We supply drives to builders of infusion pumps, laboratory analysers, grippers and small robot joints.
They want a flat brushless DC motor for places where depth is short.

1. Volume is 20,000 a year. It is a middle-priced product: cost matters, but not ahead of smooth running.
2. Output is 37.3 mN·m continuous, giving 32 W at about 8,200 rpm, and 110 mN·m for two seconds. Speed goes up to 10,000 rpm, both ways.
3. It runs on 24 V from the customer's own driver, which limits current and speed. The driver needs three commutation signals at 5 V, 120 electrical degrees apart and valid from standstill.
4. It is the 32 mm size: nothing outside a 32 mm circle, except that the connections may stand out up to 4 mm at one place. Depth behind the mounting face is 24 mm at most, and mass under 75 g.
5. It mounts against a flat plate with a 13.8 H7 pilot bore, 2 mm deep with a 0.3 mm chamfer at its edge, and three M2 screws equally spaced on a 23 mm circle. The screws enter the motor by up to 3 mm.
6. The shaft is plain and round, takes hubs bored 4 H7 and reaches 12.5 mm from the mounting face. Some customers press a pinion on instead; that must be possible without loading the bearings.
7. In use the shaft carries 10 N across, 5 mm from the mounting face, and 5 N along it towards the motor.
8. Cogging stays below 1 mN·m. The rotor is balanced to ISO 21940 grade G2.5 at 10,000 rpm.
9. It works in clean, dry equipment in air up to 40 °C. The customer's metal plate sheds heat at 6 K/W or better.
10. Customers solder on their own leads: AWG 22 for power, AWG 26 for signals.

The designer's answer:

**Torque inside a 32 mm circle**

The full-load point is consistent: 37.3 mN·m at 8,200 rpm (859 rad/s) is 32 W. The hard part is making that torque in 24 mm of depth.

With the rotor inside, a 1 mm housing, a 1.5 mm yoke and 5 mm slots leave a gap diameter of 32 − 2 × 7.5 = 17 mm. With the rotor outside, the gap can sit near 24.7 mm. Torque goes with diameter squared, so the inner rotor gives 47% per millimetre of stack. Even a 12 mm stack, about all that 24 mm of depth allows, only reaches two thirds of what 8.4 mm gives outside. I put the rotor outside: a steel cup with a ring magnet, turning round a fixed stator. The cup also holds the magnet against centrifugal force, so no bandage takes up the gap.

I choose nine teeth and twelve poles. Nine teeth with eight poles wind better (factor 0.945 against 0.866) and cog less, but the magnetic pull is one-sided and turns round the bearings. Nine and twelve repeat three times round the circle, so the pull cancels. That leaves cogging to the magnet. I estimate 10 mN·m with plain radial poles, ten times the limit, and 0.5 mN·m with a sinusoidal Halbach pattern. The pattern goes on the purchase order for the bonded neodymium ring, 28 × 25 × 13 mm. It also sends little flux outward, so the cup's wall can be bored to 0.9 mm, and to 0.45 mm at the rim.

The stack is 24.4 mm across, which leaves an air gap of 0.3 mm. Teeth 2 mm wide at 1.3 T carry 1.3 × 2 × 8.4 ≈ 22 µWb, or 21 after the coating between sheets. Each tooth takes 30 turns of 0.4 mm wire, three teeth a phase, in star. Six pole pairs × 90 turns × 21 µWb × √3 × 0.95 (the mean over a commutation step) gives about 19 mN·m/A. Unloaded, 24 V would reach 24 / 0.019 = 1,263 rad/s, or 12,000 rpm, so there is voltage in hand at 10,000.

Rated torque needs about 2.2 A with the magnet warm and the iron's drag included. With 0.74 Ω between terminals, hot copper loses 2.2² × 0.74 × 1.33 ≈ 4.8 W, and I allow 1.4 W for iron and bearings. I estimate 5.7 K/W from winding to flange. With the plate's 6 K/W, 6.2 W raises the winding 73 K if none leaves by the air. I expect 105 °C in 40 °C air. At the peak, about 6.8 A, a stalled motor puts 45 W into the 6 g of copper in two phases; two seconds add some 39 K, to about 145 °C.

**One tube for bearings, stack and heat**

That heat path decides the flange. A steel tube pressed into a separate plate would put a joint in it, so flange and tube are one piece of aluminium 6061-T6. It is turned from bar, which wastes metal but gives bearing seats, pilot and stack seat without casting tools. The 4.1 mm flange takes the customer's 3 mm of screw with 1.1 mm to spare.

The 13.8 mm pilot limits the front bearing. A 4 × 13 × 5 would leave 0.4 mm of rim, too little to stake. A 604 (4 × 12 × 4) leaves 0.9 mm; its outer ring is bonded and staked at six places. At the rear, a 12 mm ring would need a 14 mm tube, but the slot floors already lie on 13.5 mm. An MR84 (4 × 8 × 3) fits a 9.94 mm tube. The bearing centres are 12.3 mm apart.

With 10 N at 5 mm from the face, the front bearing sees 10 × 18.3 / 12.3 = 14.9 N and the rear 4.9 N, small loads beside static ratings of over 100 N each. The shaft bends by 10 N × 6 mm = 60 N·mm at the front bearing's middle. At its 3.944 mm glue groove that is 10 MPa, nothing for hardened stainless 420.

A three-turn wave spring pushes the rear outer ring away from the tube's shoulder with 6 N. It draws the whole rotor rearward and seats the front bearing on its shoulder. A push on the shaft adds to this: 11 N at the front. Both inner rings are bonded to the shaft, so no press fit uses up their play. A spacer between them, 8.8 mm long, sets the spring's working height.

**Getting torque from cup to shaft**

A cup with a drawn neck could grip the shaft directly, but 1.21 mm sheet gives a short, soft seat. I use a turned hub of 42CrMo4. Its spigot is pressed into the cup and riveted over. At its loosest, 0.005 mm tight, the spigot holds 0.1 × 68 MPa × π × 6.5² / 2 × 1.2 ≈ 540 N·mm, nearly five times the peak, without counting the rivet. The shaft goes 4.39 mm into the hub, down to a floor. At the loosest fit, 0.007 mm tight, the pressure is about 130 MPa. With friction 0.1 it holds 0.1 × 130 × π × 4² / 2 × 3.9 ≈ 1,270 N·mm. Flattened surface roughness may bring that down to 900, still eight times the peak. A 2.5 mm hole through the floor lets a pin back the shaft while a pinion is pressed on.

The cup is deep drawn in DC01. Two lands and the hub's hole are then bored in one chucking, so the magnet sits within about 0.025 mm of centre, with glue between the lands. The groove at the rim and the pocket under the magnet take balancing putty, far enough apart for two-plane balancing. G2.5 at 10,000 rpm allows about 0.07 g·mm on a 31 g rotor.

**Iron, insulation and nine coils**

Nearly half a million sheets a year justify a progressive die. The sheets are 0.35 mm electrical steel, 24 to a stack, locked together by half-sheared studs. The first sheet has its studs pierced through, which separates the packs. A round key sets the stack's angle on the tube.

Moulded PPS-GF40 end plates carry the wire over the stack's edges, and folded 0.15 mm PEN liners insulate the slots. The liners run 0.35 mm into rebates in the end plates, so no bare corner faces the wire. Six brass pins moulded into the front plate each take one lead, and varnish holds the coils.

**Signals and solder behind the flange**

A separate encoder would add depth. Three Hall latches on the board, not drawn here, sit above neighbouring slot mouths and read the motor magnet's own end; for this it stands 2.6 mm past the stack, 0.8 mm from the board. Six pole pairs make the 40° between slots 240 electrical degrees, which is 120 counted the other way. Pegs of 0.7 mm in 0.85 mm holes, at radius 11.45 mm, keep the board within 2.3 electrical degrees of the end plate.

The board lies against the flange with 0.1 mm adhesive film between. The winding pins stand 0.4 mm above it, in pockets in the flange. A tab carries three power pads and five headed pins. There are no cables inside, only winding leads.

**Going together**

The pack is insulated, wound, varnished and soldered to its board, then glued onto the tube until the front plate's posts press the board against the film. The rotor is pressed, glued and balanced, and gets its rear bearing and spacer. With the front bearing staked in and the wave spring in the tube, the rotor slides in from behind until the spacer meets the front inner ring, and is held there while the compound cures. After that the motor doesn't come apart: a worn bearing means a new motor.

**Against the list**

1. Volume: not shown. Dies and moulds suit the sheet, film and plastic parts, but times for turning, winding and balancing must be worked out. Price: not costed; that needs quotes.
2. Continuous and peak torque: to be tested; the sums support them. Speed: met on voltage, 12,000 rpm against 10,000, both ways alike.
3. 24 V: met; full load takes 0.019 × 859 + 2.2 × 0.74 × 1.33 ≈ 18.5 V. Three signals from standstill: to be tested, once latches are chosen to suit the field at the magnet's end.
4. Tab 3.5 mm out, depth 21 mm: met. Diameter 32 mm: met only if the flange's tolerance is all minus, which its drawing must say. Mass: about 65 g, to be weighed.
5. Pilot (13.8 h7, 1.5 mm high), holes (three M2 on 23 mm) and screw depth: met. A screw that enters more than 4.1 mm would push on the board.
6. Shaft 3.994 mm, reaching 12.5 mm: met. Pinion pressing: met, if the pin is used.
7. Shaft loads: met. An outward pull beyond the spring's 6 N, perhaps 5 N at its weakest, shifts the shaft by the front bearing's play.
8. Cogging: to be tested. Balance: to be tested on every rotor.
9. Temperature: to be tested on a 6 K/W plate.
10. Leads: met, with some 0.8 mm of strand on 1.4 mm pads and 0.5 mm on 0.9 mm heads, though the signal pins' heads are as little as 0.26 mm apart and need a fine iron.

Some weak spots remain. There is no temperature sensor, so the driver must time the peaks; customers have yet to confirm that theirs does. The liners' PEN film is class F, good for 155 °C, so repeated 145 °C peaks come within 10 K of its limit and will still age it somewhat. Without cooling by air they reach 40 + 73 + 39 = 152 °C: the film's life must be worked out, or polyimide used. At the tightest fit, 0.020 mm, the hub's bore reaches about 920 MPa by elastic sums, so its skin yields, though not the whole wall; it still grips harder than at the loosest fit. The gap between cup and board is open, and iron dust would collect on the magnet; I must ask customers whether any can reach it.

design.py (build123d, millimetres) builds the pieces and their assembly, and ends with product, the parts list, where each made piece names the folder of its shop programs. Its other words: bodies: what moves as one, the first standing still; joins: how the copies of a body hold; joints: a tree, each at 0 in the pose drawn; flexible: thin and springy; cables: drawn only; order: each copy with the way it comes from, and how far; show: about six seconds of the product at work; stands: false if it is held, hung or bolted down; mounted: what a wall, door or bench holds; set: formed after fitting; in_place: wound, tied or threaded where it sits; carries: the load of its use; yearly: how many are made in a year; spec: the ratings, loads, sizes and flows of such a product; drives: what moves each axis; tools: tool points with their payload; tolerances: datums, sizes and fits that matter, by piece.

FILE: design.py
"""Flat brushless DC motor, 32 mm: outer rotor, 9 teeth, 12 poles, Hall sensors, 24 V, 37 mNm."""

import math

from build123d import *


# Flange with its bearing tube. Heights count from the cup's floor.
FLANGE_D = 32
FLANGE_T = 4.1
FACE_Z = 21  # mounting face
BACK_Z = FACE_Z - FLANGE_T
FLANGE_CHAMFER = 0.3
EDGE_BREAK = 0.1
LEAD_IN = 0.3
BOSS_D = 13.8  # pilot, h7
BOSS_H = 1.5
BOSS_CHAMFER = 0.15
BOSS_BLEND = 0.2
RIM_Z = FACE_Z + BOSS_H
MOUNT_CIRCLE = 23
MOUNT_HOLES = 3
MOUNT_THREAD = 2  # M2 x 0.4, ISO 261; the user's screws enter 3 at most
MOUNT_SINK = 2.2
STAKES = 6
STAKE_START = 34  # degrees from the first tapped hole
STAKE_W = 1.2
DENT_LENGTH = 0.65
DENT_DEPTH = 0.15
LUG_LENGTH = 0.3  # metal pushed over the outer ring
TUBE_D = 9.94  # glue seat in the stack's bore
TUBE_END_Z = 3.6
PASSAGE_D = 6
RELIEF_D = 9  # clears the front inner ring
RELIEF_H = 0.3
KEY_GROOVE_D = 2.381  # round groove along the tube
KEY_GROOVE_DEPTH = 0.4
KEY_GROOVE_LENGTH = 9.3  # runs on past the stack
SOLDER_POCKET_D, SOLDER_POCKET_H = 2.4, 0.7  # over each winding pin's tip and solder

# Shaft and bearings. Bore, outside and width are to ISO 15; inner and face are the diameters at which the shield begins and ends.
SHAFT_D = 4
SHAFT_GROUND = SHAFT_D - 0.006  # g5: both inner rings and the user's 4 H7 hub slide on
SHAFT_LIMITS = [-0.003, 0.002]  # g5, from the ground size
SHAFT_OUT = 12.5
SHAFT_CHAMFER = 0.15
FRONT_BEARING = dict(outside=12, width=4, inner=6.4, face=10.2, ball=2, balls=7, slits=7)  # 604ZZ
REAR_BEARING = dict(outside=8, width=3, inner=5, face=7.1, ball=1.2, balls=9, slits=0)  # MR84ZZ
SLIT_START = 45  # degrees to the first slit in the shield's crimp
FRONT_SEAT_D = FRONT_BEARING["outside"] + 0.005  # H6: the outer ring slides in, and is bonded and staked
FRONT_SUNK = 0.5  # under the boss's rim
FRONT_Z = RIM_Z - FRONT_SUNK - FRONT_BEARING["width"]
REAR_Z = 6.2  # under the rotor's centre of mass
REAR_SEAT_D = REAR_BEARING["outside"] + 0.01  # H7: the outer ring slides in grease
REAR_LEAD_IN = 0.2
WAVE_OD, WAVE_ID, WAVE_T = 7.8, 6.5, 0.12
WAVE_TURNS, WAVES = 3, 3  # crest to crest, 8 N/mm, 2.25 high when free
WAVE_H = 1.5  # working height, 6 N
WAVE_Z = REAR_Z + REAR_BEARING["width"]
SPACER_D = 5.4  # between the inner rings: it stops the rotor at the spring's working height
SPACER_BORE = 4.03  # reamed, so that it runs true on the balanced rotor
SPACER_LENGTH = FRONT_Z - WAVE_Z
GLUE_DEPTH = 0.025  # grooves for retaining compound, under the middle half of each bonded ring

# Rotor
CUP_D = 30
CUP_H = 14.5
CUP_T = 1.21  # the sheet, and so the floor
MAGNET_SEAT_D = 28.03  # two lands centre the magnet; bored in one chucking with the hub's hole
LAND_W, LAND_RAMP = 1.5, 0.3
LAND_HEIGHTS = (3.2, 11.5)  # their lower edges
GLUE_SEAT_D = 28.2  # beside the lands
SEAT_CORNER = 0.2
MAGNET_Z = 2.2  # the seat's ledge; the pocket under the magnet is the rear balancing plane
MOUTH_D, MOUTH_H = 29.1, 1.2  # the groove round the magnet is the front balancing plane
PUTTY_ARC, PUTTY_AT, PUTTY_H = 30, 75, 0.9  # amount and angle differ from rotor to rotor
CUP_CORNER = 1.5
DISH_H = 0.6  # the floor is raised round the hub's rivet
DISH_TOP_D, DISH_FOOT_D = 9, 11.6
DISH_BLEND = 1
CUP_HOLE_D = 6.5
HUB_D, HUB_T = 8.5, 1.2  # its flange
HUB_BODY_D = 7.4  # runs inside the tube
NOSE_H = 0.3  # bears on the rear inner ring alone
HUB_BORE = 3.98  # fine-bored to IT6, 0.007 to 0.02 tight on the shaft, which stops on the bore's floor
HUB_LEAD_IN = 0.15
ANVIL_HOLE_D = 2.5  # a pin backs the shaft while a pinion is pressed on
SPIGOT_D = CUP_HOLE_D + 0.02  # pressed into the cup: it centres and drives it
RIVET_D, RIVET_H, RIVET_BORE = 7.2, 0.4, 5.5  # the hub's collar as set, a sheet's thickness away from the shaft's seat
HUB_Z = DISH_H + CUP_T  # the hub's flange and the shaft's rear end
MAGNET_OD, MAGNET_ID = 28, 25
MAGNET_H = 13  # its end stands 0.8 from the board
MAGNET_CHAMFER = 0.1

# Stator iron
TEETH = 9
TOOTH_PITCH = 360 / TEETH
STATOR_D = 24.4  # air gap 0.3
STATOR_BORE = 10
TOOTH_W = 2  # 1.3 T
ROOT_X = 6.8  # a tooth's root and its shoe, from the axis
SHOE_X = 11
SLOT_MOUTH = 1.5
SLOT_CORNER = 0.3
TIP_CORNER = 0.2
KEY_D = 2.28
KEY_R = TUBE_D / 2 - KEY_GROOVE_DEPTH + KEY_GROOVE_D / 2  # centre of key and groove
PEG_CIRCLE = 11.8
PEGS, PEG_HOLE_D = 3, 0.8
INTERLOCK_CIRCLE = 12.2
INTERLOCK_D, INTERLOCK_H = PEG_HOLE_D + 0.01, 0.2  # half-sheared studs under the other teeth, each tight in the sheet below
LAMINATION_T = 0.35
LAMINATIONS = 24  # with the end lamination
STACK_H = LAMINATIONS * LAMINATION_T
STACK_Z = 4.2
STACK_TOP = STACK_Z + STACK_H

# Insulation
LINER_T = 0.15
LINER_RADIUS = 0.2  # inside its folds
LINER_LIP = 2
LINER_LAP = 0.35  # past each end of the stack, into the end plates' rebates
LINER_H = STACK_H + 2 * LINER_LAP
INSULATOR_D = 24.2
INSULATOR_BORE = 10.6
INSULATOR_T = 0.8
INSULATOR_EDGE = 0.4  # the wire bends over it
REBATE_H = INSULATOR_T - INSULATOR_EDGE  # round each slot, for the liner's end
COLLAR_X = 7  # the collar's flats, from the axis
WALL_H = 2  # the collar
LIP_H, LIP_TOP, LIP_SLOPE = 2.5, 2.6, 30  # the lips fall away under the sensors
DRAFT = 1
ROOT_FILLET = 0.2
CHANNEL_W, CHANNEL_DEPTH = 2.8, 0.45  # in the collar: takes the lead down to a coil's first turn
PEG_D, PEG_H, PEG_CHAMFER = PEG_HOLE_D - 0.1, 1.2, 0.15  # the play takes up the moulding's shrinkage
POST_D = 0.9  # the posts hold the board against the flange, and are the stator's one stop
DOWEL_CIRCLE, DOWEL_POST_D, DOWEL_H = 22.9, 1.1, 0.7  # three pegs on the lips centre the board and clock its sensors to the teeth

# Winding: 30 turns a tooth, class 180 enamel, three teeth a phase in series, star; 19 mNm/A, 0.74 ohm between terminals
WIRE_D = 0.4
WIRE_PITCH = 0.43  # over the enamel
LAYER_PITCH = WIRE_PITCH  # the layers cross each other
LAYER_TURNS = (8, 8, 8, 6)
COIL_WINDOW = (TOOTH_W + 2 * LINER_T, STACK_H + 2 * INSULATOR_T)
COIL_START = (COLLAR_X + WIRE_D / 2 + WIRE_PITCH / 4, INSULATOR_EDGE - COIL_WINDOW[0] / 2, (COIL_WINDOW[1] + LAYER_PITCH) / 2)
COIL_TAIL = COIL_WINDOW[0] - 2 * INSULATOR_EDGE
COIL_Z = STACK_Z + STACK_H / 2
PHASE_STEP = 3 * TOOTH_PITCH
FIRST_TEETH = (120, 160, 200)  # U, V, W
LAST_TEETH = [(angle + 2 * PHASE_STEP) % 360 for angle in FIRST_TEETH]
PIN_CIRCLE = 12.8
PHASE_PIN_ANGLES = [angle + TOOTH_PITCH / 2 for angle in FIRST_TEETH]
STAR_PIN_ANGLES = [angle + TOOTH_PITCH / 2 for angle in LAST_TEETH]  # one lead a pin; the board joins the star
PIN_ANGLES = PHASE_PIN_ANGLES + STAR_PIN_ANGLES
PIN_D = 0.5
PIN_DEPTH = 1.4  # moulded into the front insulator
PIN_FLAT, PIN_NECK = 0.6, 1.2  # a hammered end anchors it; round again from the neck
PIN_FLAT_SIZE = (0.2, 0.98)
PIN_HOLE_D = 0.8  # in the board
PIN_TIP = 0.4  # above the board, for the solder's fillet

# Board
FILM_T = 0.1
FILM_D, FILM_BORE = 31.6, 10.8
FILM_NOTCH_W = 2  # round each winding pin's joint
BOARD_T = 0.8
BOARD_TOP = BACK_Z - FILM_T
BOARD_Z = BOARD_TOP - BOARD_T
BOARD_D = 31.8
BOARD_BORE = 10.4
DOWEL_HOLE_D = PEG_D + 0.15
TAB_R = 19.5
TAB_W = 16
TAB_CORNER = 1.4
TAB_ROOT = 0.5
TERMINAL_R = 17.8  # pads and pins follow the tab's arc
PAD_SIZE = (2.2, 1.4)
PAD_FIRST, PAD_PITCH = -1.2, 2.4
SOLDER_H = 0.35
MOUND_D, MOUND_H = 1.2, 0.65  # the solder stands up in each pad's middle
SENSOR_PINS = 5
SENSOR_FIRST, SENSOR_PITCH = 2.2, 1.15
SENSOR_HEAD_D, SENSOR_HEAD_H, SENSOR_DOME = 0.9, 0.5, 0.4
SENSOR_PIN_D = 0.4
SENSOR_PIN_LENGTH = 1.2  # soldered under the tab; the user's lead goes on its head
SENSOR_HOLE_D = 0.6
HALL_R, HALL_ANGLES = 10.8, (140, 100, 60)  # over three slot mouths, 120 electrical degrees apart

PIN_Z = STACK_TOP + WALL_H - PIN_DEPTH
PIN_LENGTH = BOARD_TOP + PIN_TIP - PIN_Z
TIP_Z = FACE_Z + SHAFT_OUT
SHAFT_LENGTH = TIP_Z - HUB_Z
FRONT_GLUE, REAR_GLUE = [(z + size["width"] / 4, size["width"] / 2) for z, size in ((FRONT_Z, FRONT_BEARING), (REAR_Z, REAR_BEARING))]  # height, width
ON_FLOOR = (Align.CENTER, Align.CENTER, Align.MIN)


def polar(radius, angle):
    return radius * math.cos(math.radians(angle)), radius * math.sin(math.radians(angle))


def on_tab(y):
    return -math.sqrt(TERMINAL_R**2 - y**2), y


PHASE_PADS = [on_tab(PAD_FIRST - i * PAD_PITCH) for i in range(3)]  # U, V, W
SENSOR_PLACES = [on_tab(SENSOR_FIRST + i * SENSOR_PITCH) for i in range(SENSOR_PINS)]
PIN_PLACES = [polar(PIN_CIRCLE / 2, angle) for angle in PIN_ANGLES]
PEG_PLACES = [polar(PEG_CIRCLE / 2, 360 * i / PEGS) for i in range(PEGS)]
INTERLOCK_PLACES = [polar(INTERLOCK_CIRCLE / 2, i * TOOTH_PITCH) for i in range(TEETH) if i % (TEETH // PEGS)]
DOWEL_PLACES = [polar(DOWEL_CIRCLE / 2, 360 * i / PEGS) for i in range(PEGS)]


def pin_locations(z):
    return [Location((x, y, z), (0, 0, angle)) for (x, y), angle in zip(PIN_PLACES, PIN_ANGLES)]


def make_flange_blank():
    """The flange as machined, before its rim is staked."""
    rim, boss, seat, tube, rear = FLANGE_D / 2, BOSS_D / 2, FRONT_SEAT_D / 2, TUBE_D / 2, REAR_SEAT_D / 2
    with BuildPart() as flange:
        with BuildSketch(Plane.XZ) as section:
            Polygon(
                (rear + REAR_LEAD_IN, TUBE_END_Z), (tube - LEAD_IN, TUBE_END_Z), (tube, TUBE_END_Z + LEAD_IN), (tube, BACK_Z),
                (rim - EDGE_BREAK, BACK_Z), (rim, BACK_Z + EDGE_BREAK), (rim, FACE_Z - FLANGE_CHAMFER), (rim - FLANGE_CHAMFER, FACE_Z), (boss, FACE_Z),
                (boss, RIM_Z - BOSS_CHAMFER), (boss - BOSS_CHAMFER, RIM_Z), (seat + EDGE_BREAK, RIM_Z), (seat, RIM_Z - EDGE_BREAK),
                (seat, FRONT_Z), (RELIEF_D / 2, FRONT_Z), (RELIEF_D / 2, FRONT_Z - RELIEF_H), (PASSAGE_D / 2, FRONT_Z - RELIEF_H),
                (PASSAGE_D / 2, WAVE_Z + WAVE_H), (rear, WAVE_Z + WAVE_H), (rear, TUBE_END_Z + REAR_LEAD_IN),
                align=None,
            )
            fillet(section.vertices().sort_by_distance((boss, FACE_Z, 0))[0], BOSS_BLEND)
        revolve(axis=Axis.Z)
        with Locations((0, 0, FRONT_GLUE[0])):
            Cylinder(seat + GLUE_DEPTH, FRONT_GLUE[1], align=ON_FLOOR, mode=Mode.SUBTRACT)
        with Locations(*pin_locations(BACK_Z)):
            Cylinder(SOLDER_POCKET_D / 2, SOLDER_POCKET_H, align=ON_FLOOR, mode=Mode.SUBTRACT)
        with Locations((KEY_R, 0, TUBE_END_Z)):
            Cylinder(KEY_GROOVE_D / 2, KEY_GROOVE_LENGTH, align=ON_FLOOR, mode=Mode.SUBTRACT)
        with Locations((0, 0, FACE_Z)), PolarLocations(MOUNT_CIRCLE / 2, MOUNT_HOLES):
            CounterSinkHole(MOUNT_THREAD / 2, MOUNT_SINK / 2, depth=FLANGE_T, counter_sink_angle=90)
    return flange.part


def make_flange():
    seat = FRONT_SEAT_D / 2
    with BuildPart() as flange:
        add(make_flange_blank())
        with Locations((0, 0, RIM_Z - DENT_DEPTH)), PolarLocations(seat, STAKES, STAKE_START):
            Box(2 * DENT_LENGTH, STAKE_W, DENT_DEPTH, align=ON_FLOOR, mode=Mode.SUBTRACT)
        with Locations((0, 0, RIM_Z - FRONT_SUNK)), PolarLocations(seat, STAKES, STAKE_START):
            Box(2 * LUG_LENGTH, STAKE_W, FRONT_SUNK - DENT_DEPTH, align=ON_FLOOR)
    return flange.part


def make_shaft():
    with BuildPart() as shaft:
        Cylinder(SHAFT_GROUND / 2, SHAFT_LENGTH, align=ON_FLOOR)
        chamfer(shaft.edges().filter_by(GeomType.CIRCLE).sort_by(Axis.Z)[-1], SHAFT_CHAMFER)
        chamfer(shaft.edges().filter_by(GeomType.CIRCLE).sort_by(Axis.Z)[0], LEAD_IN)
        for z, width in (FRONT_GLUE, REAR_GLUE):
            with BuildSketch(Plane.XY.offset(z - HUB_Z)):
                Circle(SHAFT_D)
                Circle(SHAFT_GROUND / 2 - GLUE_DEPTH, mode=Mode.SUBTRACT)
            extrude(amount=width, mode=Mode.SUBTRACT)
    return shaft.part


def make_spacer():
    """Its ends are no wider than the rear inner ring."""
    with BuildPart() as spacer:
        Cylinder(SPACER_D / 2, SPACER_LENGTH, align=ON_FLOOR)
        chamfer(spacer.edges().filter_by(GeomType.CIRCLE), (SPACER_D - REAR_BEARING["inner"]) / 2)
        Hole(SPACER_BORE / 2)
    return spacer.part


def ball_circle(size):
    return (SHAFT_D + size["outside"]) / 4


def make_inner_ring(size):
    with BuildPart() as ring:
        with BuildSketch(Plane.XZ) as section:
            with Locations((SHAFT_D / 2, 0)):
                Rectangle((size["inner"] - SHAFT_D) / 2, size["width"], align=Align.MIN)
            chamfer(section.vertices().group_by(Axis.X)[0], size["ball"] / 10)
            with Locations((ball_circle(size), size["width"] / 2)):
                Circle(size["ball"] / 2 + 0.01, mode=Mode.SUBTRACT)
        revolve(axis=Axis.Z)
    return ring.part


def make_outer_ring(size):
    """Outer ring with both shields, whose crimp is sized by the ball."""
    half, step, face, pitch = size["width"] / 2, size["ball"] / 20, size["face"] / 2, ball_circle(size)
    mouth, land, outside = size["inner"] / 2 + 1.5 * step, pitch + size["ball"] * 0.3, size["outside"] / 2
    side = [
        (outside, half - 1.5 * step), (outside - 1.5 * step, half), (face, half), (face, half - 2 * step), (face - step, half - step),
        (face - 2 * step, half - step), (face - 3.5 * step, half - 3.5 * step), (face - 5 * step, half - 3.5 * step),
        (face - 7 * step, half - 1.5 * step), (mouth, half - 1.5 * step), (mouth, half - 3.5 * step), (face - 8 * step, half - 3.5 * step),
        (face - 6 * step, half - 5.5 * step), (land, half - 7 * step),
    ]
    with BuildPart() as ring:
        with BuildSketch(Plane.XZ):
            Polygon(*[(r, half + z) for r, z in side], *[(r, half - z) for r, z in reversed(side)], align=None)
            with Locations((pitch, half)):
                Circle(size["ball"] / 2 - 0.02, mode=Mode.SUBTRACT)
                Rectangle(4 * step, 3 * step)
        revolve(axis=Axis.Z)
        with Locations((0, 0, half)), PolarLocations(pitch, size["balls"], 10):
            Sphere(size["ball"] / 2, rotation=(0, 0, 130))
        if size["slits"]:
            with Locations((0, 0, 0), (0, 0, size["width"])), PolarLocations(face - 2 * step, size["slits"], SLIT_START):
                Box(3.5 * step, step, 6 * step, mode=Mode.SUBTRACT)
    return ring.part


def make_wave_washer():
    sunk = WAVE_T / 4
    pitch = (WAVE_H - sunk) / WAVE_TURNS
    rise = (pitch + sunk - WAVE_T) / 2
    with BuildPart() as washer:
        for turn in range(WAVE_TURNS):
            heights = {a: turn * pitch + rise * (1 + (-1) ** turn * math.sin(math.radians(WAVES * a))) for a in range(0, 360, 10)}
            edge = turn % 2 * sunk
            rims = [Edge.make_spline([(*polar(d / 2, a), z) for a, z in heights.items()], periodic=True) for d in (WAVE_ID + edge, WAVE_OD - edge)]
            extrude(Face.make_surface_from_curves(*rims), amount=WAVE_T, dir=(0, 0, 1))
    return washer.part


def cup_face(wall):
    """The drawn cup's outside (wall 0) or inside (wall CUP_T) from the axis to the rim, as a wire in r and z."""
    shift = wall * math.tan(math.atan2(DISH_H, (DISH_FOOT_D - DISH_TOP_D) / 2) / 2)
    with BuildLine() as face:
        FilletPolyline(
            (0, DISH_H + wall), (DISH_TOP_D / 2 + shift, DISH_H + wall), (DISH_FOOT_D / 2 + shift, wall), (CUP_D / 2 - wall, wall), (CUP_D / 2 - wall, CUP_H),
            radius=(DISH_BLEND + wall, DISH_BLEND + CUP_T - wall, CUP_CORNER - wall),
        )
    return face.wire()


def magnet_seat():
    """The cup's bore in r and z, from the rim to the ledge."""
    land, glue = MAGNET_SEAT_D / 2, GLUE_SEAT_D / 2
    low, high = LAND_HEIGHTS
    return [
        (MOUTH_D / 2, CUP_H), (MOUTH_D / 2, CUP_H - MOUTH_H), (land + LEAD_IN, CUP_H - MOUTH_H), (land, high + LAND_W), (land, high),
        (glue, high - LAND_RAMP), (glue, low + LAND_W + LAND_RAMP), (land, low + LAND_W), (land, low), (glue, low - LAND_RAMP), (glue, MAGNET_Z),
    ]


def make_cup():
    outside, inside = cup_face(0), cup_face(CUP_T)
    with BuildPart() as cup:
        with BuildSketch(Plane.XZ):
            with BuildLine():
                add([outside, inside])
                Line((0, DISH_H), (0, DISH_H + CUP_T))
                Line((CUP_D / 2, CUP_H), (CUP_D / 2 - CUP_T, CUP_H))
            make_face()
        revolve(axis=Axis.Z)
        with BuildSketch(Plane.XZ) as seat:
            Polygon(*magnet_seat(), (MAGNET_ID / 2, MAGNET_Z), (MAGNET_ID / 2, CUP_H), align=None)
            fillet(seat.vertices().group_by(Axis.Y)[0].sort_by(Axis.X)[-1], SEAT_CORNER)
        revolve(axis=Axis.Z, mode=Mode.SUBTRACT)
        chamfer(cup.edges().group_by(Axis.Z)[-1].sort_by(SortBy.RADIUS)[-1], EDGE_BREAK)
        Hole(CUP_HOLE_D / 2)
    return cup.part


def make_hub_blank(collar_h):
    """The hub before riveting, its collar still straight."""
    bore, nose, body, rim, spigot = HUB_BORE / 2, REAR_BEARING["inner"] / 2, HUB_BODY_D / 2, HUB_D / 2, SPIGOT_D / 2
    end, flange, top = DISH_H - collar_h, HUB_Z + HUB_T, REAR_Z - NOSE_H
    with BuildPart() as hub:
        with BuildSketch(Plane.XZ):
            Polygon(
                (RIVET_BORE / 2, end), (spigot - HUB_LEAD_IN, end), (spigot, end + HUB_LEAD_IN), (spigot, HUB_Z), (rim, HUB_Z),
                (rim, flange - LEAD_IN), (rim - LEAD_IN, flange), (body, flange), (body, top - LEAD_IN), (body - LEAD_IN, top), (nose, top), (nose, REAR_Z),
                (bore + HUB_LEAD_IN, REAR_Z), (bore, REAR_Z - HUB_LEAD_IN), (bore, HUB_Z), (ANVIL_HOLE_D / 2, HUB_Z), (ANVIL_HOLE_D / 2, DISH_H), (RIVET_BORE / 2, DISH_H),
                align=None,
            )
        revolve(axis=Axis.Z)
    return hub.part


def make_hub():
    with BuildPart() as hub:
        add(make_hub_blank(RIVET_H))
        with BuildSketch(Plane.XZ) as head:
            with Locations((RIVET_BORE / 2, DISH_H - RIVET_H)):
                Rectangle((RIVET_D - RIVET_BORE) / 2, RIVET_H, align=Align.MIN)
            fillet(head.vertices().group_by(Axis.Y)[0].sort_by(Axis.X)[-1], LEAD_IN)
        revolve(axis=Axis.Z)
    return hub.part


def make_magnet():
    with BuildPart() as magnet:
        Cylinder(MAGNET_OD / 2, MAGNET_H, align=ON_FLOOR)
        chamfer(magnet.edges().filter_by(GeomType.CIRCLE).sort_by(Axis.Z)[0], MAGNET_CHAMFER)
        Hole(MAGNET_ID / 2)
    return magnet.part


def make_putty(inside, outside):
    """A dab of balancing putty; it lies against the cup's wall, which holds it at speed."""
    with BuildPart() as putty:
        with BuildSketch(Plane.XZ) as section:
            with Locations((inside / 2, 0)):
                Rectangle((outside - inside) / 2, PUTTY_H, align=Align.MIN)
            fillet(section.vertices().group_by(Axis.Y)[0].sort_by(Axis.X)[-1], CUP_CORNER - CUP_T)
        revolve(axis=Axis.Z, revolution_arc=PUTTY_ARC)
    return putty.part


def across_slot(x, y):
    """A point beside the tooth on +x, seen from the slot's middle line."""
    point = Vector(x, y).rotate(Axis.Z, -TOOTH_PITCH / 2)
    return point.X, point.Y


def slot_side(lining=0):
    """One side of the slot on +x: root, corner under the shoe, shoe's tip and mouth; lining narrows it."""
    half, shoe = math.radians(TOOTH_PITCH / 2), SHOE_X - lining
    tip = (shoe * math.sin(half) - SLOT_MOUTH / 2) / math.cos(half)
    flank = TOOTH_W / 2 + lining
    return [across_slot(ROOT_X, flank), across_slot(shoe, flank), across_slot(shoe, tip), (STATOR_D / 2 + 1, -SLOT_MOUTH / 2)]


def slot_outline(lining=0):
    side = slot_side(lining)
    return side + [(x, -y) for x, y in reversed(side)]


def make_end_lamination():
    """The first sheet of a pack: its interlocks are pierced through, which parts it from the pack before."""
    with BuildPart() as lamination:
        with BuildSketch() as blank:
            Circle(STATOR_D / 2)
            with PolarLocations(0, TEETH, TOOTH_PITCH / 2):
                Polygon(*slot_outline(), align=None, mode=Mode.SUBTRACT)
            roots = [v for v in blank.vertices() if Vector(v).length < math.hypot(SHOE_X, TOOTH_W)]
            fillet(roots, SLOT_CORNER)
            tips = [v for v in blank.vertices() if Vector(v).length > math.hypot(SHOE_X, TOOTH_W) and abs(v.Y) > 0.01]
            fillet(tips, TIP_CORNER)
            with BuildSketch(mode=Mode.SUBTRACT):
                Circle(STATOR_BORE / 2)
                with Locations((KEY_R, 0)):
                    Circle(KEY_D / 2, mode=Mode.SUBTRACT)
            with Locations(*PEG_PLACES, *INTERLOCK_PLACES):
                Circle(PEG_HOLE_D / 2, mode=Mode.SUBTRACT)
        extrude(amount=LAMINATION_T)
    return lamination.part


def make_lamination():
    with BuildPart() as lamination:
        add(make_end_lamination())
        with BuildSketch(Plane.XY.offset(-INTERLOCK_H)):
            with Locations(*INTERLOCK_PLACES):
                Circle(INTERLOCK_D / 2)
        extrude(amount=LAMINATION_T)
    return lamination.part


def liner_corners():
    """The liner's outer face across the slot, from lip to lip."""
    side = [across_slot(SHOE_X, TOOTH_W / 2 + LINER_LIP), *reversed(slot_side()[:2])]
    return side + [(x, -y) for x, y in reversed(side)]


def make_slot_liner():
    with BuildPart() as liner:
        with BuildSketch():
            with BuildLine():
                FilletPolyline(*liner_corners(), radius=LINER_RADIUS + LINER_T)
                offset(amount=LINER_T, side=Side.RIGHT)
            make_face()
        extrude(amount=LINER_H)
    return liner.part


def make_rear_insulator():
    """End plate of the stack: its foot fits between the liners' ends, and a collar and nine lips keep the coils on its spokes."""
    spoke, lip_x, over_foot = COIL_WINDOW[0], SHOE_X - LINER_T, Plane.XY.offset(REBATE_H)
    with BuildSketch(over_foot) as shoe:
        Circle(INSULATOR_D / 2)
        with PolarLocations(0, TEETH, TOOTH_PITCH / 2):
            Polygon(*slot_outline(LINER_T), align=None, mode=Mode.SUBTRACT)
        with Locations((lip_x, 0)):
            Rectangle(INSULATOR_D, INSULATOR_D, align=(Align.MIN, Align.CENTER), mode=Mode.INTERSECT)
    with BuildPart() as tooth:
        with BuildSketch(Plane.YZ.offset(ROOT_X)) as section:
            Rectangle(spoke, INSULATOR_T, align=(Align.CENTER, Align.MIN))
            fillet(section.vertices().group_by(Axis.Y)[-1], INSULATOR_EDGE)
            Rectangle(spoke, REBATE_H, align=(Align.CENTER, Align.MIN), mode=Mode.SUBTRACT)
        extrude(amount=SHOE_X - ROOT_X)
        extrude(shoe.sketch.faces().sort_by(SortBy.AREA)[-1], amount=LIP_H - REBATE_H, dir=(0, 0, 1), taper=DRAFT)
        fillet(tooth.faces().filter_by(Plane.XY).sort_by(Axis.Z)[1].edges().sort_by(Axis.X)[-1], ROOT_FILLET)
        with BuildSketch(Plane.YZ):
            Trapezoid(LIP_TOP + 2 * LIP_H / math.tan(math.radians(LIP_SLOPE)), LIP_H, LIP_SLOPE, align=(Align.CENTER, Align.MIN))
        extrude(amount=INSULATOR_D, mode=Mode.INTERSECT)
    with BuildPart() as channel:
        Box(2 * CHANNEL_DEPTH, CHANNEL_W, WALL_H, align=ON_FLOOR)
        fillet(channel.edges(), ROOT_FILLET)
    with BuildPart() as insulator:
        with BuildSketch(over_foot):
            RegularPolygon(COLLAR_X, TEETH, major_radius=False, rotation=TOOTH_PITCH / 2)
            Circle(INSULATOR_BORE / 2, mode=Mode.SUBTRACT)
        extrude(amount=WALL_H - REBATE_H, taper=DRAFT)
        with PolarLocations(0, TEETH):
            add(tooth.part)
        with Locations((0, 0, INSULATOR_T)), PolarLocations(COLLAR_X, TEETH):
            add(channel.part, mode=Mode.SUBTRACT)
        with BuildSketch():
            Circle(INSULATOR_D / 2)
            Circle(INSULATOR_BORE / 2, mode=Mode.SUBTRACT)
            with PolarLocations(0, TEETH, TOOTH_PITCH / 2):
                Polygon(*slot_outline(), align=None, mode=Mode.SUBTRACT)
        extrude(amount=REBATE_H)
        with BuildSketch():
            with Locations(*PEG_PLACES):
                Circle(PEG_D / 2)
        extrude(amount=-PEG_H)
        chamfer(insulator.edges().group_by(Axis.Z)[0], PEG_CHAMFER)
    return insulator.part


def make_front_insulator():
    """The same end plate, moulded round the winding pins, with posts and pegs for the board."""
    board = BOARD_Z - STACK_TOP
    with BuildPart() as insulator:
        add(make_rear_insulator())
        with BuildSketch(Plane.XY.offset(WALL_H)):
            with PolarLocations(PEG_CIRCLE / 2, TEETH):
                Circle(POST_D / 2)
        extrude(amount=board - WALL_H, taper=DRAFT)
        with BuildSketch(Plane.XY.offset(LIP_H)):
            with Locations(*DOWEL_PLACES):
                Circle(DOWEL_POST_D / 2)
        extrude(amount=board - LIP_H, taper=DRAFT)
        with BuildSketch(Plane.XY.offset(board)):
            with Locations(*DOWEL_PLACES):
                Circle(PEG_D / 2)
        extrude(amount=DOWEL_H)
        chamfer(insulator.edges().group_by(Axis.Z)[-1], PEG_CHAMFER)
        with Locations(*pin_locations(WALL_H - PIN_DEPTH)):
            add(make_winding_pin(), mode=Mode.SUBTRACT)
    return insulator.part


def coil_sides():
    """The wire of one tooth, side by side: each straight's length, then the radius and pitch of the corner after it."""
    sides = []
    for layer, turns in enumerate(LAYER_TURNS):
        straights = [size - 2 * INSULATOR_EDGE for size in COIL_WINDOW] * 2 * turns
        radius, pitch = INSULATOR_EDGE + (layer + 0.5) * LAYER_PITCH, (-1) ** layer * WIRE_PITCH
        sides += [(length, radius, pitch) for length in straights]
        if layer < len(LAYER_TURNS) - 1:
            sides[-1] = (straights[-1] + LAYER_PITCH, radius, -pitch)  # climbs onto the next layer and turns back
    return sides


def make_coil():
    """Wound about x, layer on layer between collar and lip; it starts and ends on the front end turn."""
    at, heading = Vector(COIL_START), Vector(0, 1, 0)
    with BuildPart() as coil:
        with BuildSketch(Plane(at, z_dir=heading)):
            Circle(WIRE_D / 2)
        wire = []
        for length, radius, pitch in coil_sides():
            onward = heading.rotate(Axis.X, -90)
            centre = at + heading * length + onward * radius
            bend = [centre - onward.rotate(Axis.X, -angle) * radius + Vector(pitch * angle / 360, 0, 0) for angle in range(0, 91, 18)]
            wire += [Edge.make_line(at, bend[0]), Edge.make_spline(bend, [heading, onward])]
            at, heading = bend[-1], onward
        sweep(path=Wire([*wire, Edge.make_line(at, at + heading * COIL_TAIL)]))
    return coil.part


def make_winding_pin():
    with BuildPart() as pin:
        with BuildSketch():
            Rectangle(*PIN_FLAT_SIZE)
        with BuildSketch(Plane.XY.offset(PIN_FLAT)):
            Rectangle(*PIN_FLAT_SIZE)
        with BuildSketch(Plane.XY.offset(PIN_NECK)):
            Circle(PIN_D / 2)
        loft(ruled=True)
        extrude(pin.faces().sort_by(Axis.Z)[-1], amount=PIN_LENGTH - PIN_NECK)
    return pin.part


def make_board():
    """Its parts stand on +z, which faces the rotor: the board goes in turned over about x."""
    with BuildPart() as board:
        with BuildSketch() as outline:
            Circle(TAB_R)
            Rectangle(TAB_R, TAB_W, align=(Align.MAX, Align.CENTER), mode=Mode.INTERSECT)
            Circle(BOARD_D / 2)
            corners = [v for v in outline.vertices() if abs(abs(v.Y) - TAB_W / 2) < 0.01]
            fillet([v for v in corners if Vector(v).length > TERMINAL_R], TAB_CORNER)
            fillet([v for v in outline.vertices() if abs(Vector(v).length - BOARD_D / 2) < 0.01 and v.X < 0], TAB_ROOT)
            Circle(BOARD_BORE / 2, mode=Mode.SUBTRACT)
        extrude(amount=BOARD_T)
        with Locations(*[(x, -y) for x, y in PIN_PLACES]):
            Hole(PIN_HOLE_D / 2)
        with Locations(*[(x, -y) for x, y in SENSOR_PLACES]):
            Hole(SENSOR_HOLE_D / 2)
        with Locations(*[(x, -y) for x, y in DOWEL_PLACES]):
            Hole(DOWEL_HOLE_D / 2)
    return board.part


def make_sensor_pin():
    with BuildPart() as pin:
        with BuildSketch(Plane.XZ) as section:
            Rectangle(SENSOR_HEAD_D / 2, SENSOR_HEAD_H, align=Align.MIN)
            fillet(section.vertices().group_by(Axis.Y)[-1].sort_by(Axis.X)[-1], SENSOR_DOME)
            Rectangle(SENSOR_PIN_D / 2, SENSOR_PIN_LENGTH, align=(Align.MIN, Align.MAX))
        revolve(axis=Axis.Z)
    return pin.part


def make_pad_solder():
    with BuildPart() as solder:
        with BuildSketch():
            RectangleRounded(*PAD_SIZE, SOLDER_H)
        extrude(amount=SOLDER_H)
        fillet(solder.edges().group_by(Axis.Z)[-1], SOLDER_H - EDGE_BREAK / 2)
        with Locations((0, 0, MOUND_H - MOUND_D / 2)):
            Sphere(MOUND_D / 2, arc_size1=0, align=ON_FLOOR)
    return solder.part


def make_film():
    with BuildPart() as film:
        with BuildSketch():
            Circle(FILM_D / 2)
            Circle(FILM_BORE / 2, mode=Mode.SUBTRACT)
            with Locations(*[Rot(Z=angle) for angle in PIN_ANGLES]):
                SlotCenterPoint((PIN_CIRCLE / 4, 0), (PIN_CIRCLE / 2, 0), FILM_NOTCH_W, mode=Mode.SUBTRACT)
        extrude(amount=FILM_T)
    return film.part


if __name__ == "__main__":
    lamination, liner, coil = make_lamination(), make_slot_liner(), make_coil()
    winding_pin, sensor_pin, pad_solder = make_winding_pin(), make_sensor_pin(), make_pad_solder()
    assembly = Compound(children=[
        Location() * make_flange(),  # Flange-1
        Location((0, 0, FRONT_Z)) * make_outer_ring(FRONT_BEARING),  # Front bearing outer ring-1
        Location((0, 0, FRONT_Z)) * make_inner_ring(FRONT_BEARING),  # Front bearing inner ring-1
        Location((0, 0, REAR_Z)) * make_outer_ring(REAR_BEARING),  # Rear bearing outer ring-1
        Location((0, 0, REAR_Z)) * make_inner_ring(REAR_BEARING),  # Rear bearing inner ring-1
        Location((0, 0, WAVE_Z)) * make_wave_washer(),  # Wave washer-1
        Location((0, 0, WAVE_Z)) * make_spacer(),  # Bearing spacer-1
        Location((0, 0, STACK_Z)) * make_end_lamination(),  # End lamination-1
        *[Location((0, 0, STACK_Z + i * LAMINATION_T)) * lamination for i in range(1, LAMINATIONS)],  # Lamination
        Location((0, 0, STACK_Z), (180, 0, 0)) * make_rear_insulator(),  # Rear insulator-1
        Location((0, 0, STACK_TOP)) * make_front_insulator(),  # Front insulator-1
        *[Location((0, 0, STACK_Z - LINER_LAP), (0, 0, (i + 0.5) * TOOTH_PITCH)) * liner for i in range(TEETH)],  # Slot liner
        *[Location((0, 0, COIL_Z), (0, 0, i * TOOTH_PITCH)) * coil for i in range(TEETH)],  # Coil
        *[place * winding_pin for place in pin_locations(PIN_Z)],  # Winding pin
        Location((0, 0, BOARD_TOP), (180, 0, 0)) * make_board(),  # Board-1
        *[Location((x, y, BOARD_TOP)) * sensor_pin for x, y in SENSOR_PLACES],  # Sensor pin
        *[Location((x, y, BOARD_TOP)) * pad_solder for x, y in PHASE_PADS],  # Pad solder
        Location((0, 0, BOARD_TOP)) * make_film(),  # Insulating film-1
        Location() * make_cup(),  # Rotor cup-1
        Location() * make_hub(),  # Rotor hub-1
        Location((0, 0, MAGNET_Z)) * make_magnet(),  # Magnet ring-1
        Location((0, 0, CUP_H - MOUTH_H), (0, 0, PUTTY_AT)) * make_putty(MAGNET_OD, MOUTH_D),  # Front balancing putty-1
        Location((0, 0, CUP_T), (0, 0, PUTTY_AT)) * make_putty(MAGNET_ID, CUP_D - 2 * CUP_T),  # Rear balancing putty-1
        Location((0, 0, HUB_Z)) * make_shaft(),  # Shaft-1
    ])


def copies(name, count):
    return [f"{name}-{i + 1}" for i in range(count)]


def lead(tooth, way):
    """Enamelled wire through points of (teeth past that tooth, x, y, height), x along the tooth and y across it, each with its direction."""
    points = [Vector(x, y, z).rotate(Axis.Z, tooth + past * TOOTH_PITCH) for past, x, y, z in way]
    steps = [(b - a).normalized() for a, b in zip(points, points[1:])]
    headings = [steps[0], *[(a + b).normalized() for a, b in zip(steps, steps[1:])], steps[-1]]
    return {"d": WIRE_D, "finish": "copper", "through": [["stator", list(p), list(h)] for p, h in zip(points, headings)]}


# The leads lie taut on the front end turns, in the step inside the short last layer, and are varnished with them
FIRST_Z = COIL_Z + COIL_START[2]
LAST_Z = FIRST_Z + (len(LAYER_TURNS) - 1) * LAYER_PITCH
LAST_X = COIL_START[0] + sum(pitch for _, _, pitch in coil_sides()) / 4
CHANNEL_X, CHANNEL_Y, TAIL_Y = COLLAR_X - CHANNEL_DEPTH + WIRE_D / 2, CHANNEL_W / 2, COIL_TAIL / 2
FIRST_X, OVER_Z = COIL_START[0] - WIRE_D, LAST_Z + WIRE_PITCH
WRAP = (0, *polar((PIN_CIRCLE + PIN_D + WIRE_D) / 2, TOOTH_PITCH / 2), OVER_Z)  # a lead on its pin
COIL_OUT = (0, LAST_X, TAIL_Y, LAST_Z)
FROM_PIN = [WRAP, (0, CHANNEL_X, CHANNEL_Y - WIRE_D, LAST_Z - WIRE_D / 2), (0, FIRST_X, -TAIL_Y, FIRST_Z)]
CROSS_OVER = [
    COIL_OUT, (0.5, LAST_X + WIRE_D / 2, 0, LAST_Z), *[(past, LAST_X - past * WIRE_D, y, LAST_Z) for past in (1, 2) for y in (-CHANNEL_Y, CHANNEL_Y)],
    (3, CHANNEL_X, -CHANNEL_Y, LAST_Z - WIRE_D / 4), (3, FIRST_X, TAIL_Y, FIRST_Z),
]
TO_STAR = [COIL_OUT, (0, LAST_X - WIRE_D, CHANNEL_Y + WIRE_D / 2, OVER_Z), WRAP]

UP, DOWN = [0, 0, 1], [0, 0, -1]
STACK = ["End lamination-1", *copies("Lamination", LAMINATIONS - 1)]
LINERS, COILS, PUTTY = copies("Slot liner", TEETH), copies("Coil", TEETH), ["Front balancing putty-1", "Rear balancing putty-1"]
WINDING_PINS, TAB_PINS, TAB_SOLDER = copies("Winding pin", len(PIN_ANGLES)), copies("Sensor pin", SENSOR_PINS), copies("Pad solder", len(PHASE_PADS))
FRONT = {"bought": "ball bearing 604ZZ, 4 x 12 x 4, P5, radial play MC4", "material": "bearing steel 100Cr6", "finish": "bright steel"}
REAR = {"bought": "ball bearing MR84ZZ, 4 x 8 x 3, P5, radial play MC4", "material": "bearing steel 100Cr6", "finish": "bright steel"}

product = {
    "name": "Flat brushless DC motor, 32 mm",
    "yearly": 20000,
    "pieces": {
        "Flange": {"folder": "flange", "material": "aluminium 6061-T6", "finish": "aluminium", "set": True},
        "Shaft": {"folder": "shaft", "material": "stainless steel 420", "finish": "stainless steel"},
        "Rotor cup": {"folder": "rotor_cup", "material": "steel DC01", "finish": "#6e6a68 nickel"},
        "Rotor hub": {"folder": "rotor_hub", "material": "alloy steel 42CrMo4", "finish": "blackened steel", "set": True},
        "Bearing spacer": {"folder": "bearing_spacer", "material": "stainless steel 420", "finish": "stainless steel"},  # the shaft's steel: both grow alike between the bonded rings
        "Lamination": {"folder": "lamination", "material": "electrical steel M270-35A", "finish": "steel"},
        "End lamination": {"folder": "end_lamination", "material": "electrical steel M270-35A", "finish": "steel"},
        "Front insulator": {"folder": "front_insulator", "material": "PPS-GF40", "finish": "black plastic"},
        "Rear insulator": {"folder": "rear_insulator", "material": "PPS-GF40", "finish": "black plastic"},
        "Slot liner": {"folder": "slot_liner", "material": "PET", "finish": "white plastic"},  # PEN polyester film, class F (155 C); PET is the nearest grade
        "Coil": {"folder": "coil", "material": "copper", "finish": "copper", "flexible": True},  # soft wire as it is wound, stiff once varnished
        "Winding pin": {"folder": "winding_pin", "material": "brass C260", "finish": "tin"},
        "Board": {"folder": "board", "material": "FR4", "finish": "#1f6b4e plastic"},
        "Sensor pin": {"folder": "sensor_pin", "material": "brass C260", "finish": "tin"},
        "Insulating film": {"folder": "insulating_film", "material": "PET", "finish": "clear"},
        "Pad solder": {"bought": "solder preform 0603, SAC305, reflowed", "material": "tin", "finish": "tin", "grams": 0.007},
        # The sine wave of the Halbach pattern keeps cogging near 0.5 mNm, under 2% of the rated torque
        "Magnet ring": {"bought": "bonded NdFeB ring magnet 28 h7 x 25 x 13, Br 0.68 T, 150 C, 12 poles inside, sinusoidal Halbach magnetisation, epoxy coated", "material": "neodymium", "finish": "black paint", "grams": 9.7},
        "Front balancing putty": {"bought": "epoxy balancing putty, 9 mg", "material": "epoxy", "finish": "black plastic", "grams": 0.009},
        "Rear balancing putty": {"bought": "epoxy balancing putty, 19 mg", "material": "epoxy", "finish": "black plastic", "grams": 0.019},
        "Front bearing outer ring": {**FRONT, "grams": 1.7},
        "Front bearing inner ring": {**FRONT, "grams": 0.6},
        "Rear bearing outer ring": {**REAR, "grams": 0.42},
        "Rear bearing inner ring": {**REAR, "grams": 0.14},
        "Wave washer": {"bought": "crest-to-crest wave spring washer, 3 turns, 7.8 x 6.5 x 0.12, free height 2.25, 6 N at 1.5", "material": "spring steel", "finish": "bright steel", "grams": 0.042, "flexible": True},
    },
    # The two press fits carry all the torque
    "tolerances": {
        "Shaft": {"features": [{"at": [SHAFT_GROUND / 2, 0, (REAR_Z - HUB_Z) / 2], "size": SHAFT_LIMITS}]},
        "Rotor hub": {"features": [{"at": [HUB_BORE / 2, 0, (HUB_Z + REAR_Z) / 2], "size": "JS6"}, {"at": [SPIGOT_D / 2, 0, DISH_H + CUP_T / 2], "size": "js7"}]},
        "Rotor cup": {"features": [{"at": [CUP_HOLE_D / 2, 0, DISH_H + CUP_T / 2], "size": "JS7"}]},
    },
    "bodies": {
        "stator": ["Flange-1"],
        "rotor": ["Shaft-1", "Rotor hub-1", "Rotor cup-1", "Magnet ring-1", *PUTTY, "Bearing spacer-1", "Front bearing inner ring-1", "Rear bearing inner ring-1"],
    },
    "joins": [
        ["Front bearing outer ring-1", "Flange-1", "glue"],
        ["Flange-1", "Front bearing outer ring-1", "stake"],
        *[[sheet, "Flange-1", "glue"] for sheet in STACK],  # retaining compound for 150 C; the key clocks the stack
        *[[sheet, below, "press"] for below, sheet in zip(STACK, STACK[1:])],  # the interlocks
        *[[name, plate, "glue"] for name in COILS for plate in ("Front insulator-1", "Rear insulator-1")],  # class H impregnating varnish
        *[["Front insulator-1", pin, "overmould"] for pin in WINDING_PINS],
        *[[part, "Board-1", "solder"] for part in WINDING_PINS + TAB_PINS + TAB_SOLDER],
        ["Insulating film-1", "Flange-1", "glue"],
        ["Insulating film-1", "Board-1", "glue"],
        ["Rotor hub-1", "Rotor cup-1", "press"],
        ["Rotor hub-1", "Rotor cup-1", "stake"],  # the collar is riveted over
        ["Shaft-1", "Rotor hub-1", "press"],
        ["Magnet ring-1", "Rotor cup-1", "glue"],  # heat-cured epoxy
        *[[dab, "Rotor cup-1", "glue"] for dab in PUTTY],
        ["Shaft-1", "Front bearing inner ring-1", "glue"],
        ["Shaft-1", "Rear bearing inner ring-1", "glue"],
    ],
    "joints": [{"name": "rotor", "type": "hinge", "on": "stator", "moves": "rotor", "at": [0, 0, FACE_Z], "axis": UP}],
    "drives": [{"joint": "rotor", "by": ["Coil-1", "Magnet ring-1"], "rated": 0.0373, "peak": 0.11, "speed": 60000, "brake": False}],
    # Phases U, V, W: 24 V from the user's driver, 2.2 A continuous, 6.8 A peak. Each runs from its pad on the tab along a 1.6 mm track
    # to its winding pin, through three coils 120 degrees apart, to a star pin; a track joins the three star pins. The driver limits the
    # current and its time, holds the speed to 10,000 rpm, guards against a stall and holds the stop circuit.
    # The rating holds in air to 40 C, on a metal plate that gives 6 K/W or less: the winding reaches 105 C, and 145 C stalled at the peak.
    # Sensor rail: 5 V, 20 mA from the driver on sensor pin 1, ground on pin 2; pins 3 to 5 carry the three Hall signals back to it.
    "cables": [
        *[lead(tooth, FROM_PIN) for tooth in FIRST_TEETH],
        *[lead(tooth + PHASE_STEP * i, CROSS_OVER) for tooth in FIRST_TEETH for i in range(2)],
        *[lead(tooth, TO_STAR) for tooth in LAST_TEETH],
    ],
    "order": [
        {"group": "terminal board", "steps": [
            {"put": ["Board-1"]},
            *[{"put": [pin], "from": UP, "travel": 5} for pin in TAB_PINS],
            {"put": TAB_SOLDER, "from": UP, "travel": 5},
        ]},
        {"group": "pinned insulator", "steps": [
            {"put": WINDING_PINS},
            {"put": ["Front insulator-1"], "from": DOWN, "travel": 5},  # not pushed on but moulded round them
        ]},
        {"group": "stack", "steps": [  # in the die: the blanking punch presses each sheet onto the one before, and the choke ring keeps them in line
            {"put": STACK[:1]},
            *[{"put": [sheet], "from": UP, "travel": 5} for sheet in STACK[1:]],
        ]},
        {"group": "wound stator", "steps": [
            {"put": ["Rear insulator-1"]},
            {"put": ["@stack"], "from": UP, "travel": 5},
            {"put": LINERS, "from": UP, "travel": 12},
            {"put": ["@pinned insulator"], "from": UP, "travel": 5},
            *[{"put": [name], "in_place": "wound"} for name in COILS],  # then soldered to the pins, varnished and baked
            {"put": ["@terminal board"], "from": UP, "travel": 6},
        ]},
        {"group": "rotor", "steps": [
            {"put": ["Rotor cup-1"]},
            {"put": ["Rotor hub-1"], "from": UP, "travel": 18},
            {"put": ["Shaft-1"], "from": UP, "travel": 18},
            {"put": ["Magnet ring-1"], "from": UP, "travel": 36},
            # Balanced on the shaft's journals in two planes, to ISO 21940 G2.5: 0.07 g mm
            {"put": PUTTY[:1], "from": UP, "travel": 5},
            {"put": PUTTY[1:], "path": [[*polar(-2, PUTTY_AT + PUTTY_ARC / 2), 0], [0, 0, 34]]},
            {"put": ["Rear bearing outer ring-1", "Rear bearing inner ring-1"], "from": UP, "travel": 34},
            {"put": ["Bearing spacer-1"], "from": UP, "travel": 28},
        ]},
        {"put": ["Flange-1"]},
        {"put": ["Front bearing outer ring-1", "Front bearing inner ring-1"], "from": UP, "travel": 8},
        {"put": ["Insulating film-1"], "from": DOWN, "travel": 16},
        {"put": ["@wound stator"], "from": DOWN, "travel": 18},
        {"put": ["Wave washer-1"], "from": DOWN, "travel": 10},
        {"put": ["@rotor"], "from": DOWN, "travel": 36},  # slides in until the spacer meets the backed front inner ring; held so while the compound cures
    ],
    "show": [
        {"move": {"rotor": 1440}, "seconds": 3, "steady": True},
        {"move": {"rotor": 0}, "seconds": 3},
    ],
    "stands": False,
    "mounted": ["Flange-1"],
    "tools": [{"on": "Shaft-1", "at": [0, 0, TIP_Z], "payload_kg": 0.5}],
    "carries": [{"on": ["Shaft-1"], "newtons": 10, "way": [1, 0, 0]}],
    "spec": {
        "size": [TAB_R + FLANGE_D / 2, FLANGE_D, TIP_Z],
        "grams": 65,
        "volts": 24,
        "watts": 38,  # at full load, with 32 W at the shaft
        "mates": [["Flange-1", "PCD 23"], ["Flange-1", "M2"]],
        "loads": [{"joint": "rotor", "newton_metres": 0.11}, {"on": "Shaft-1", "newtons": 5, "way": DOWN, "at": [0, 0, TIP_Z]}],
    },
}
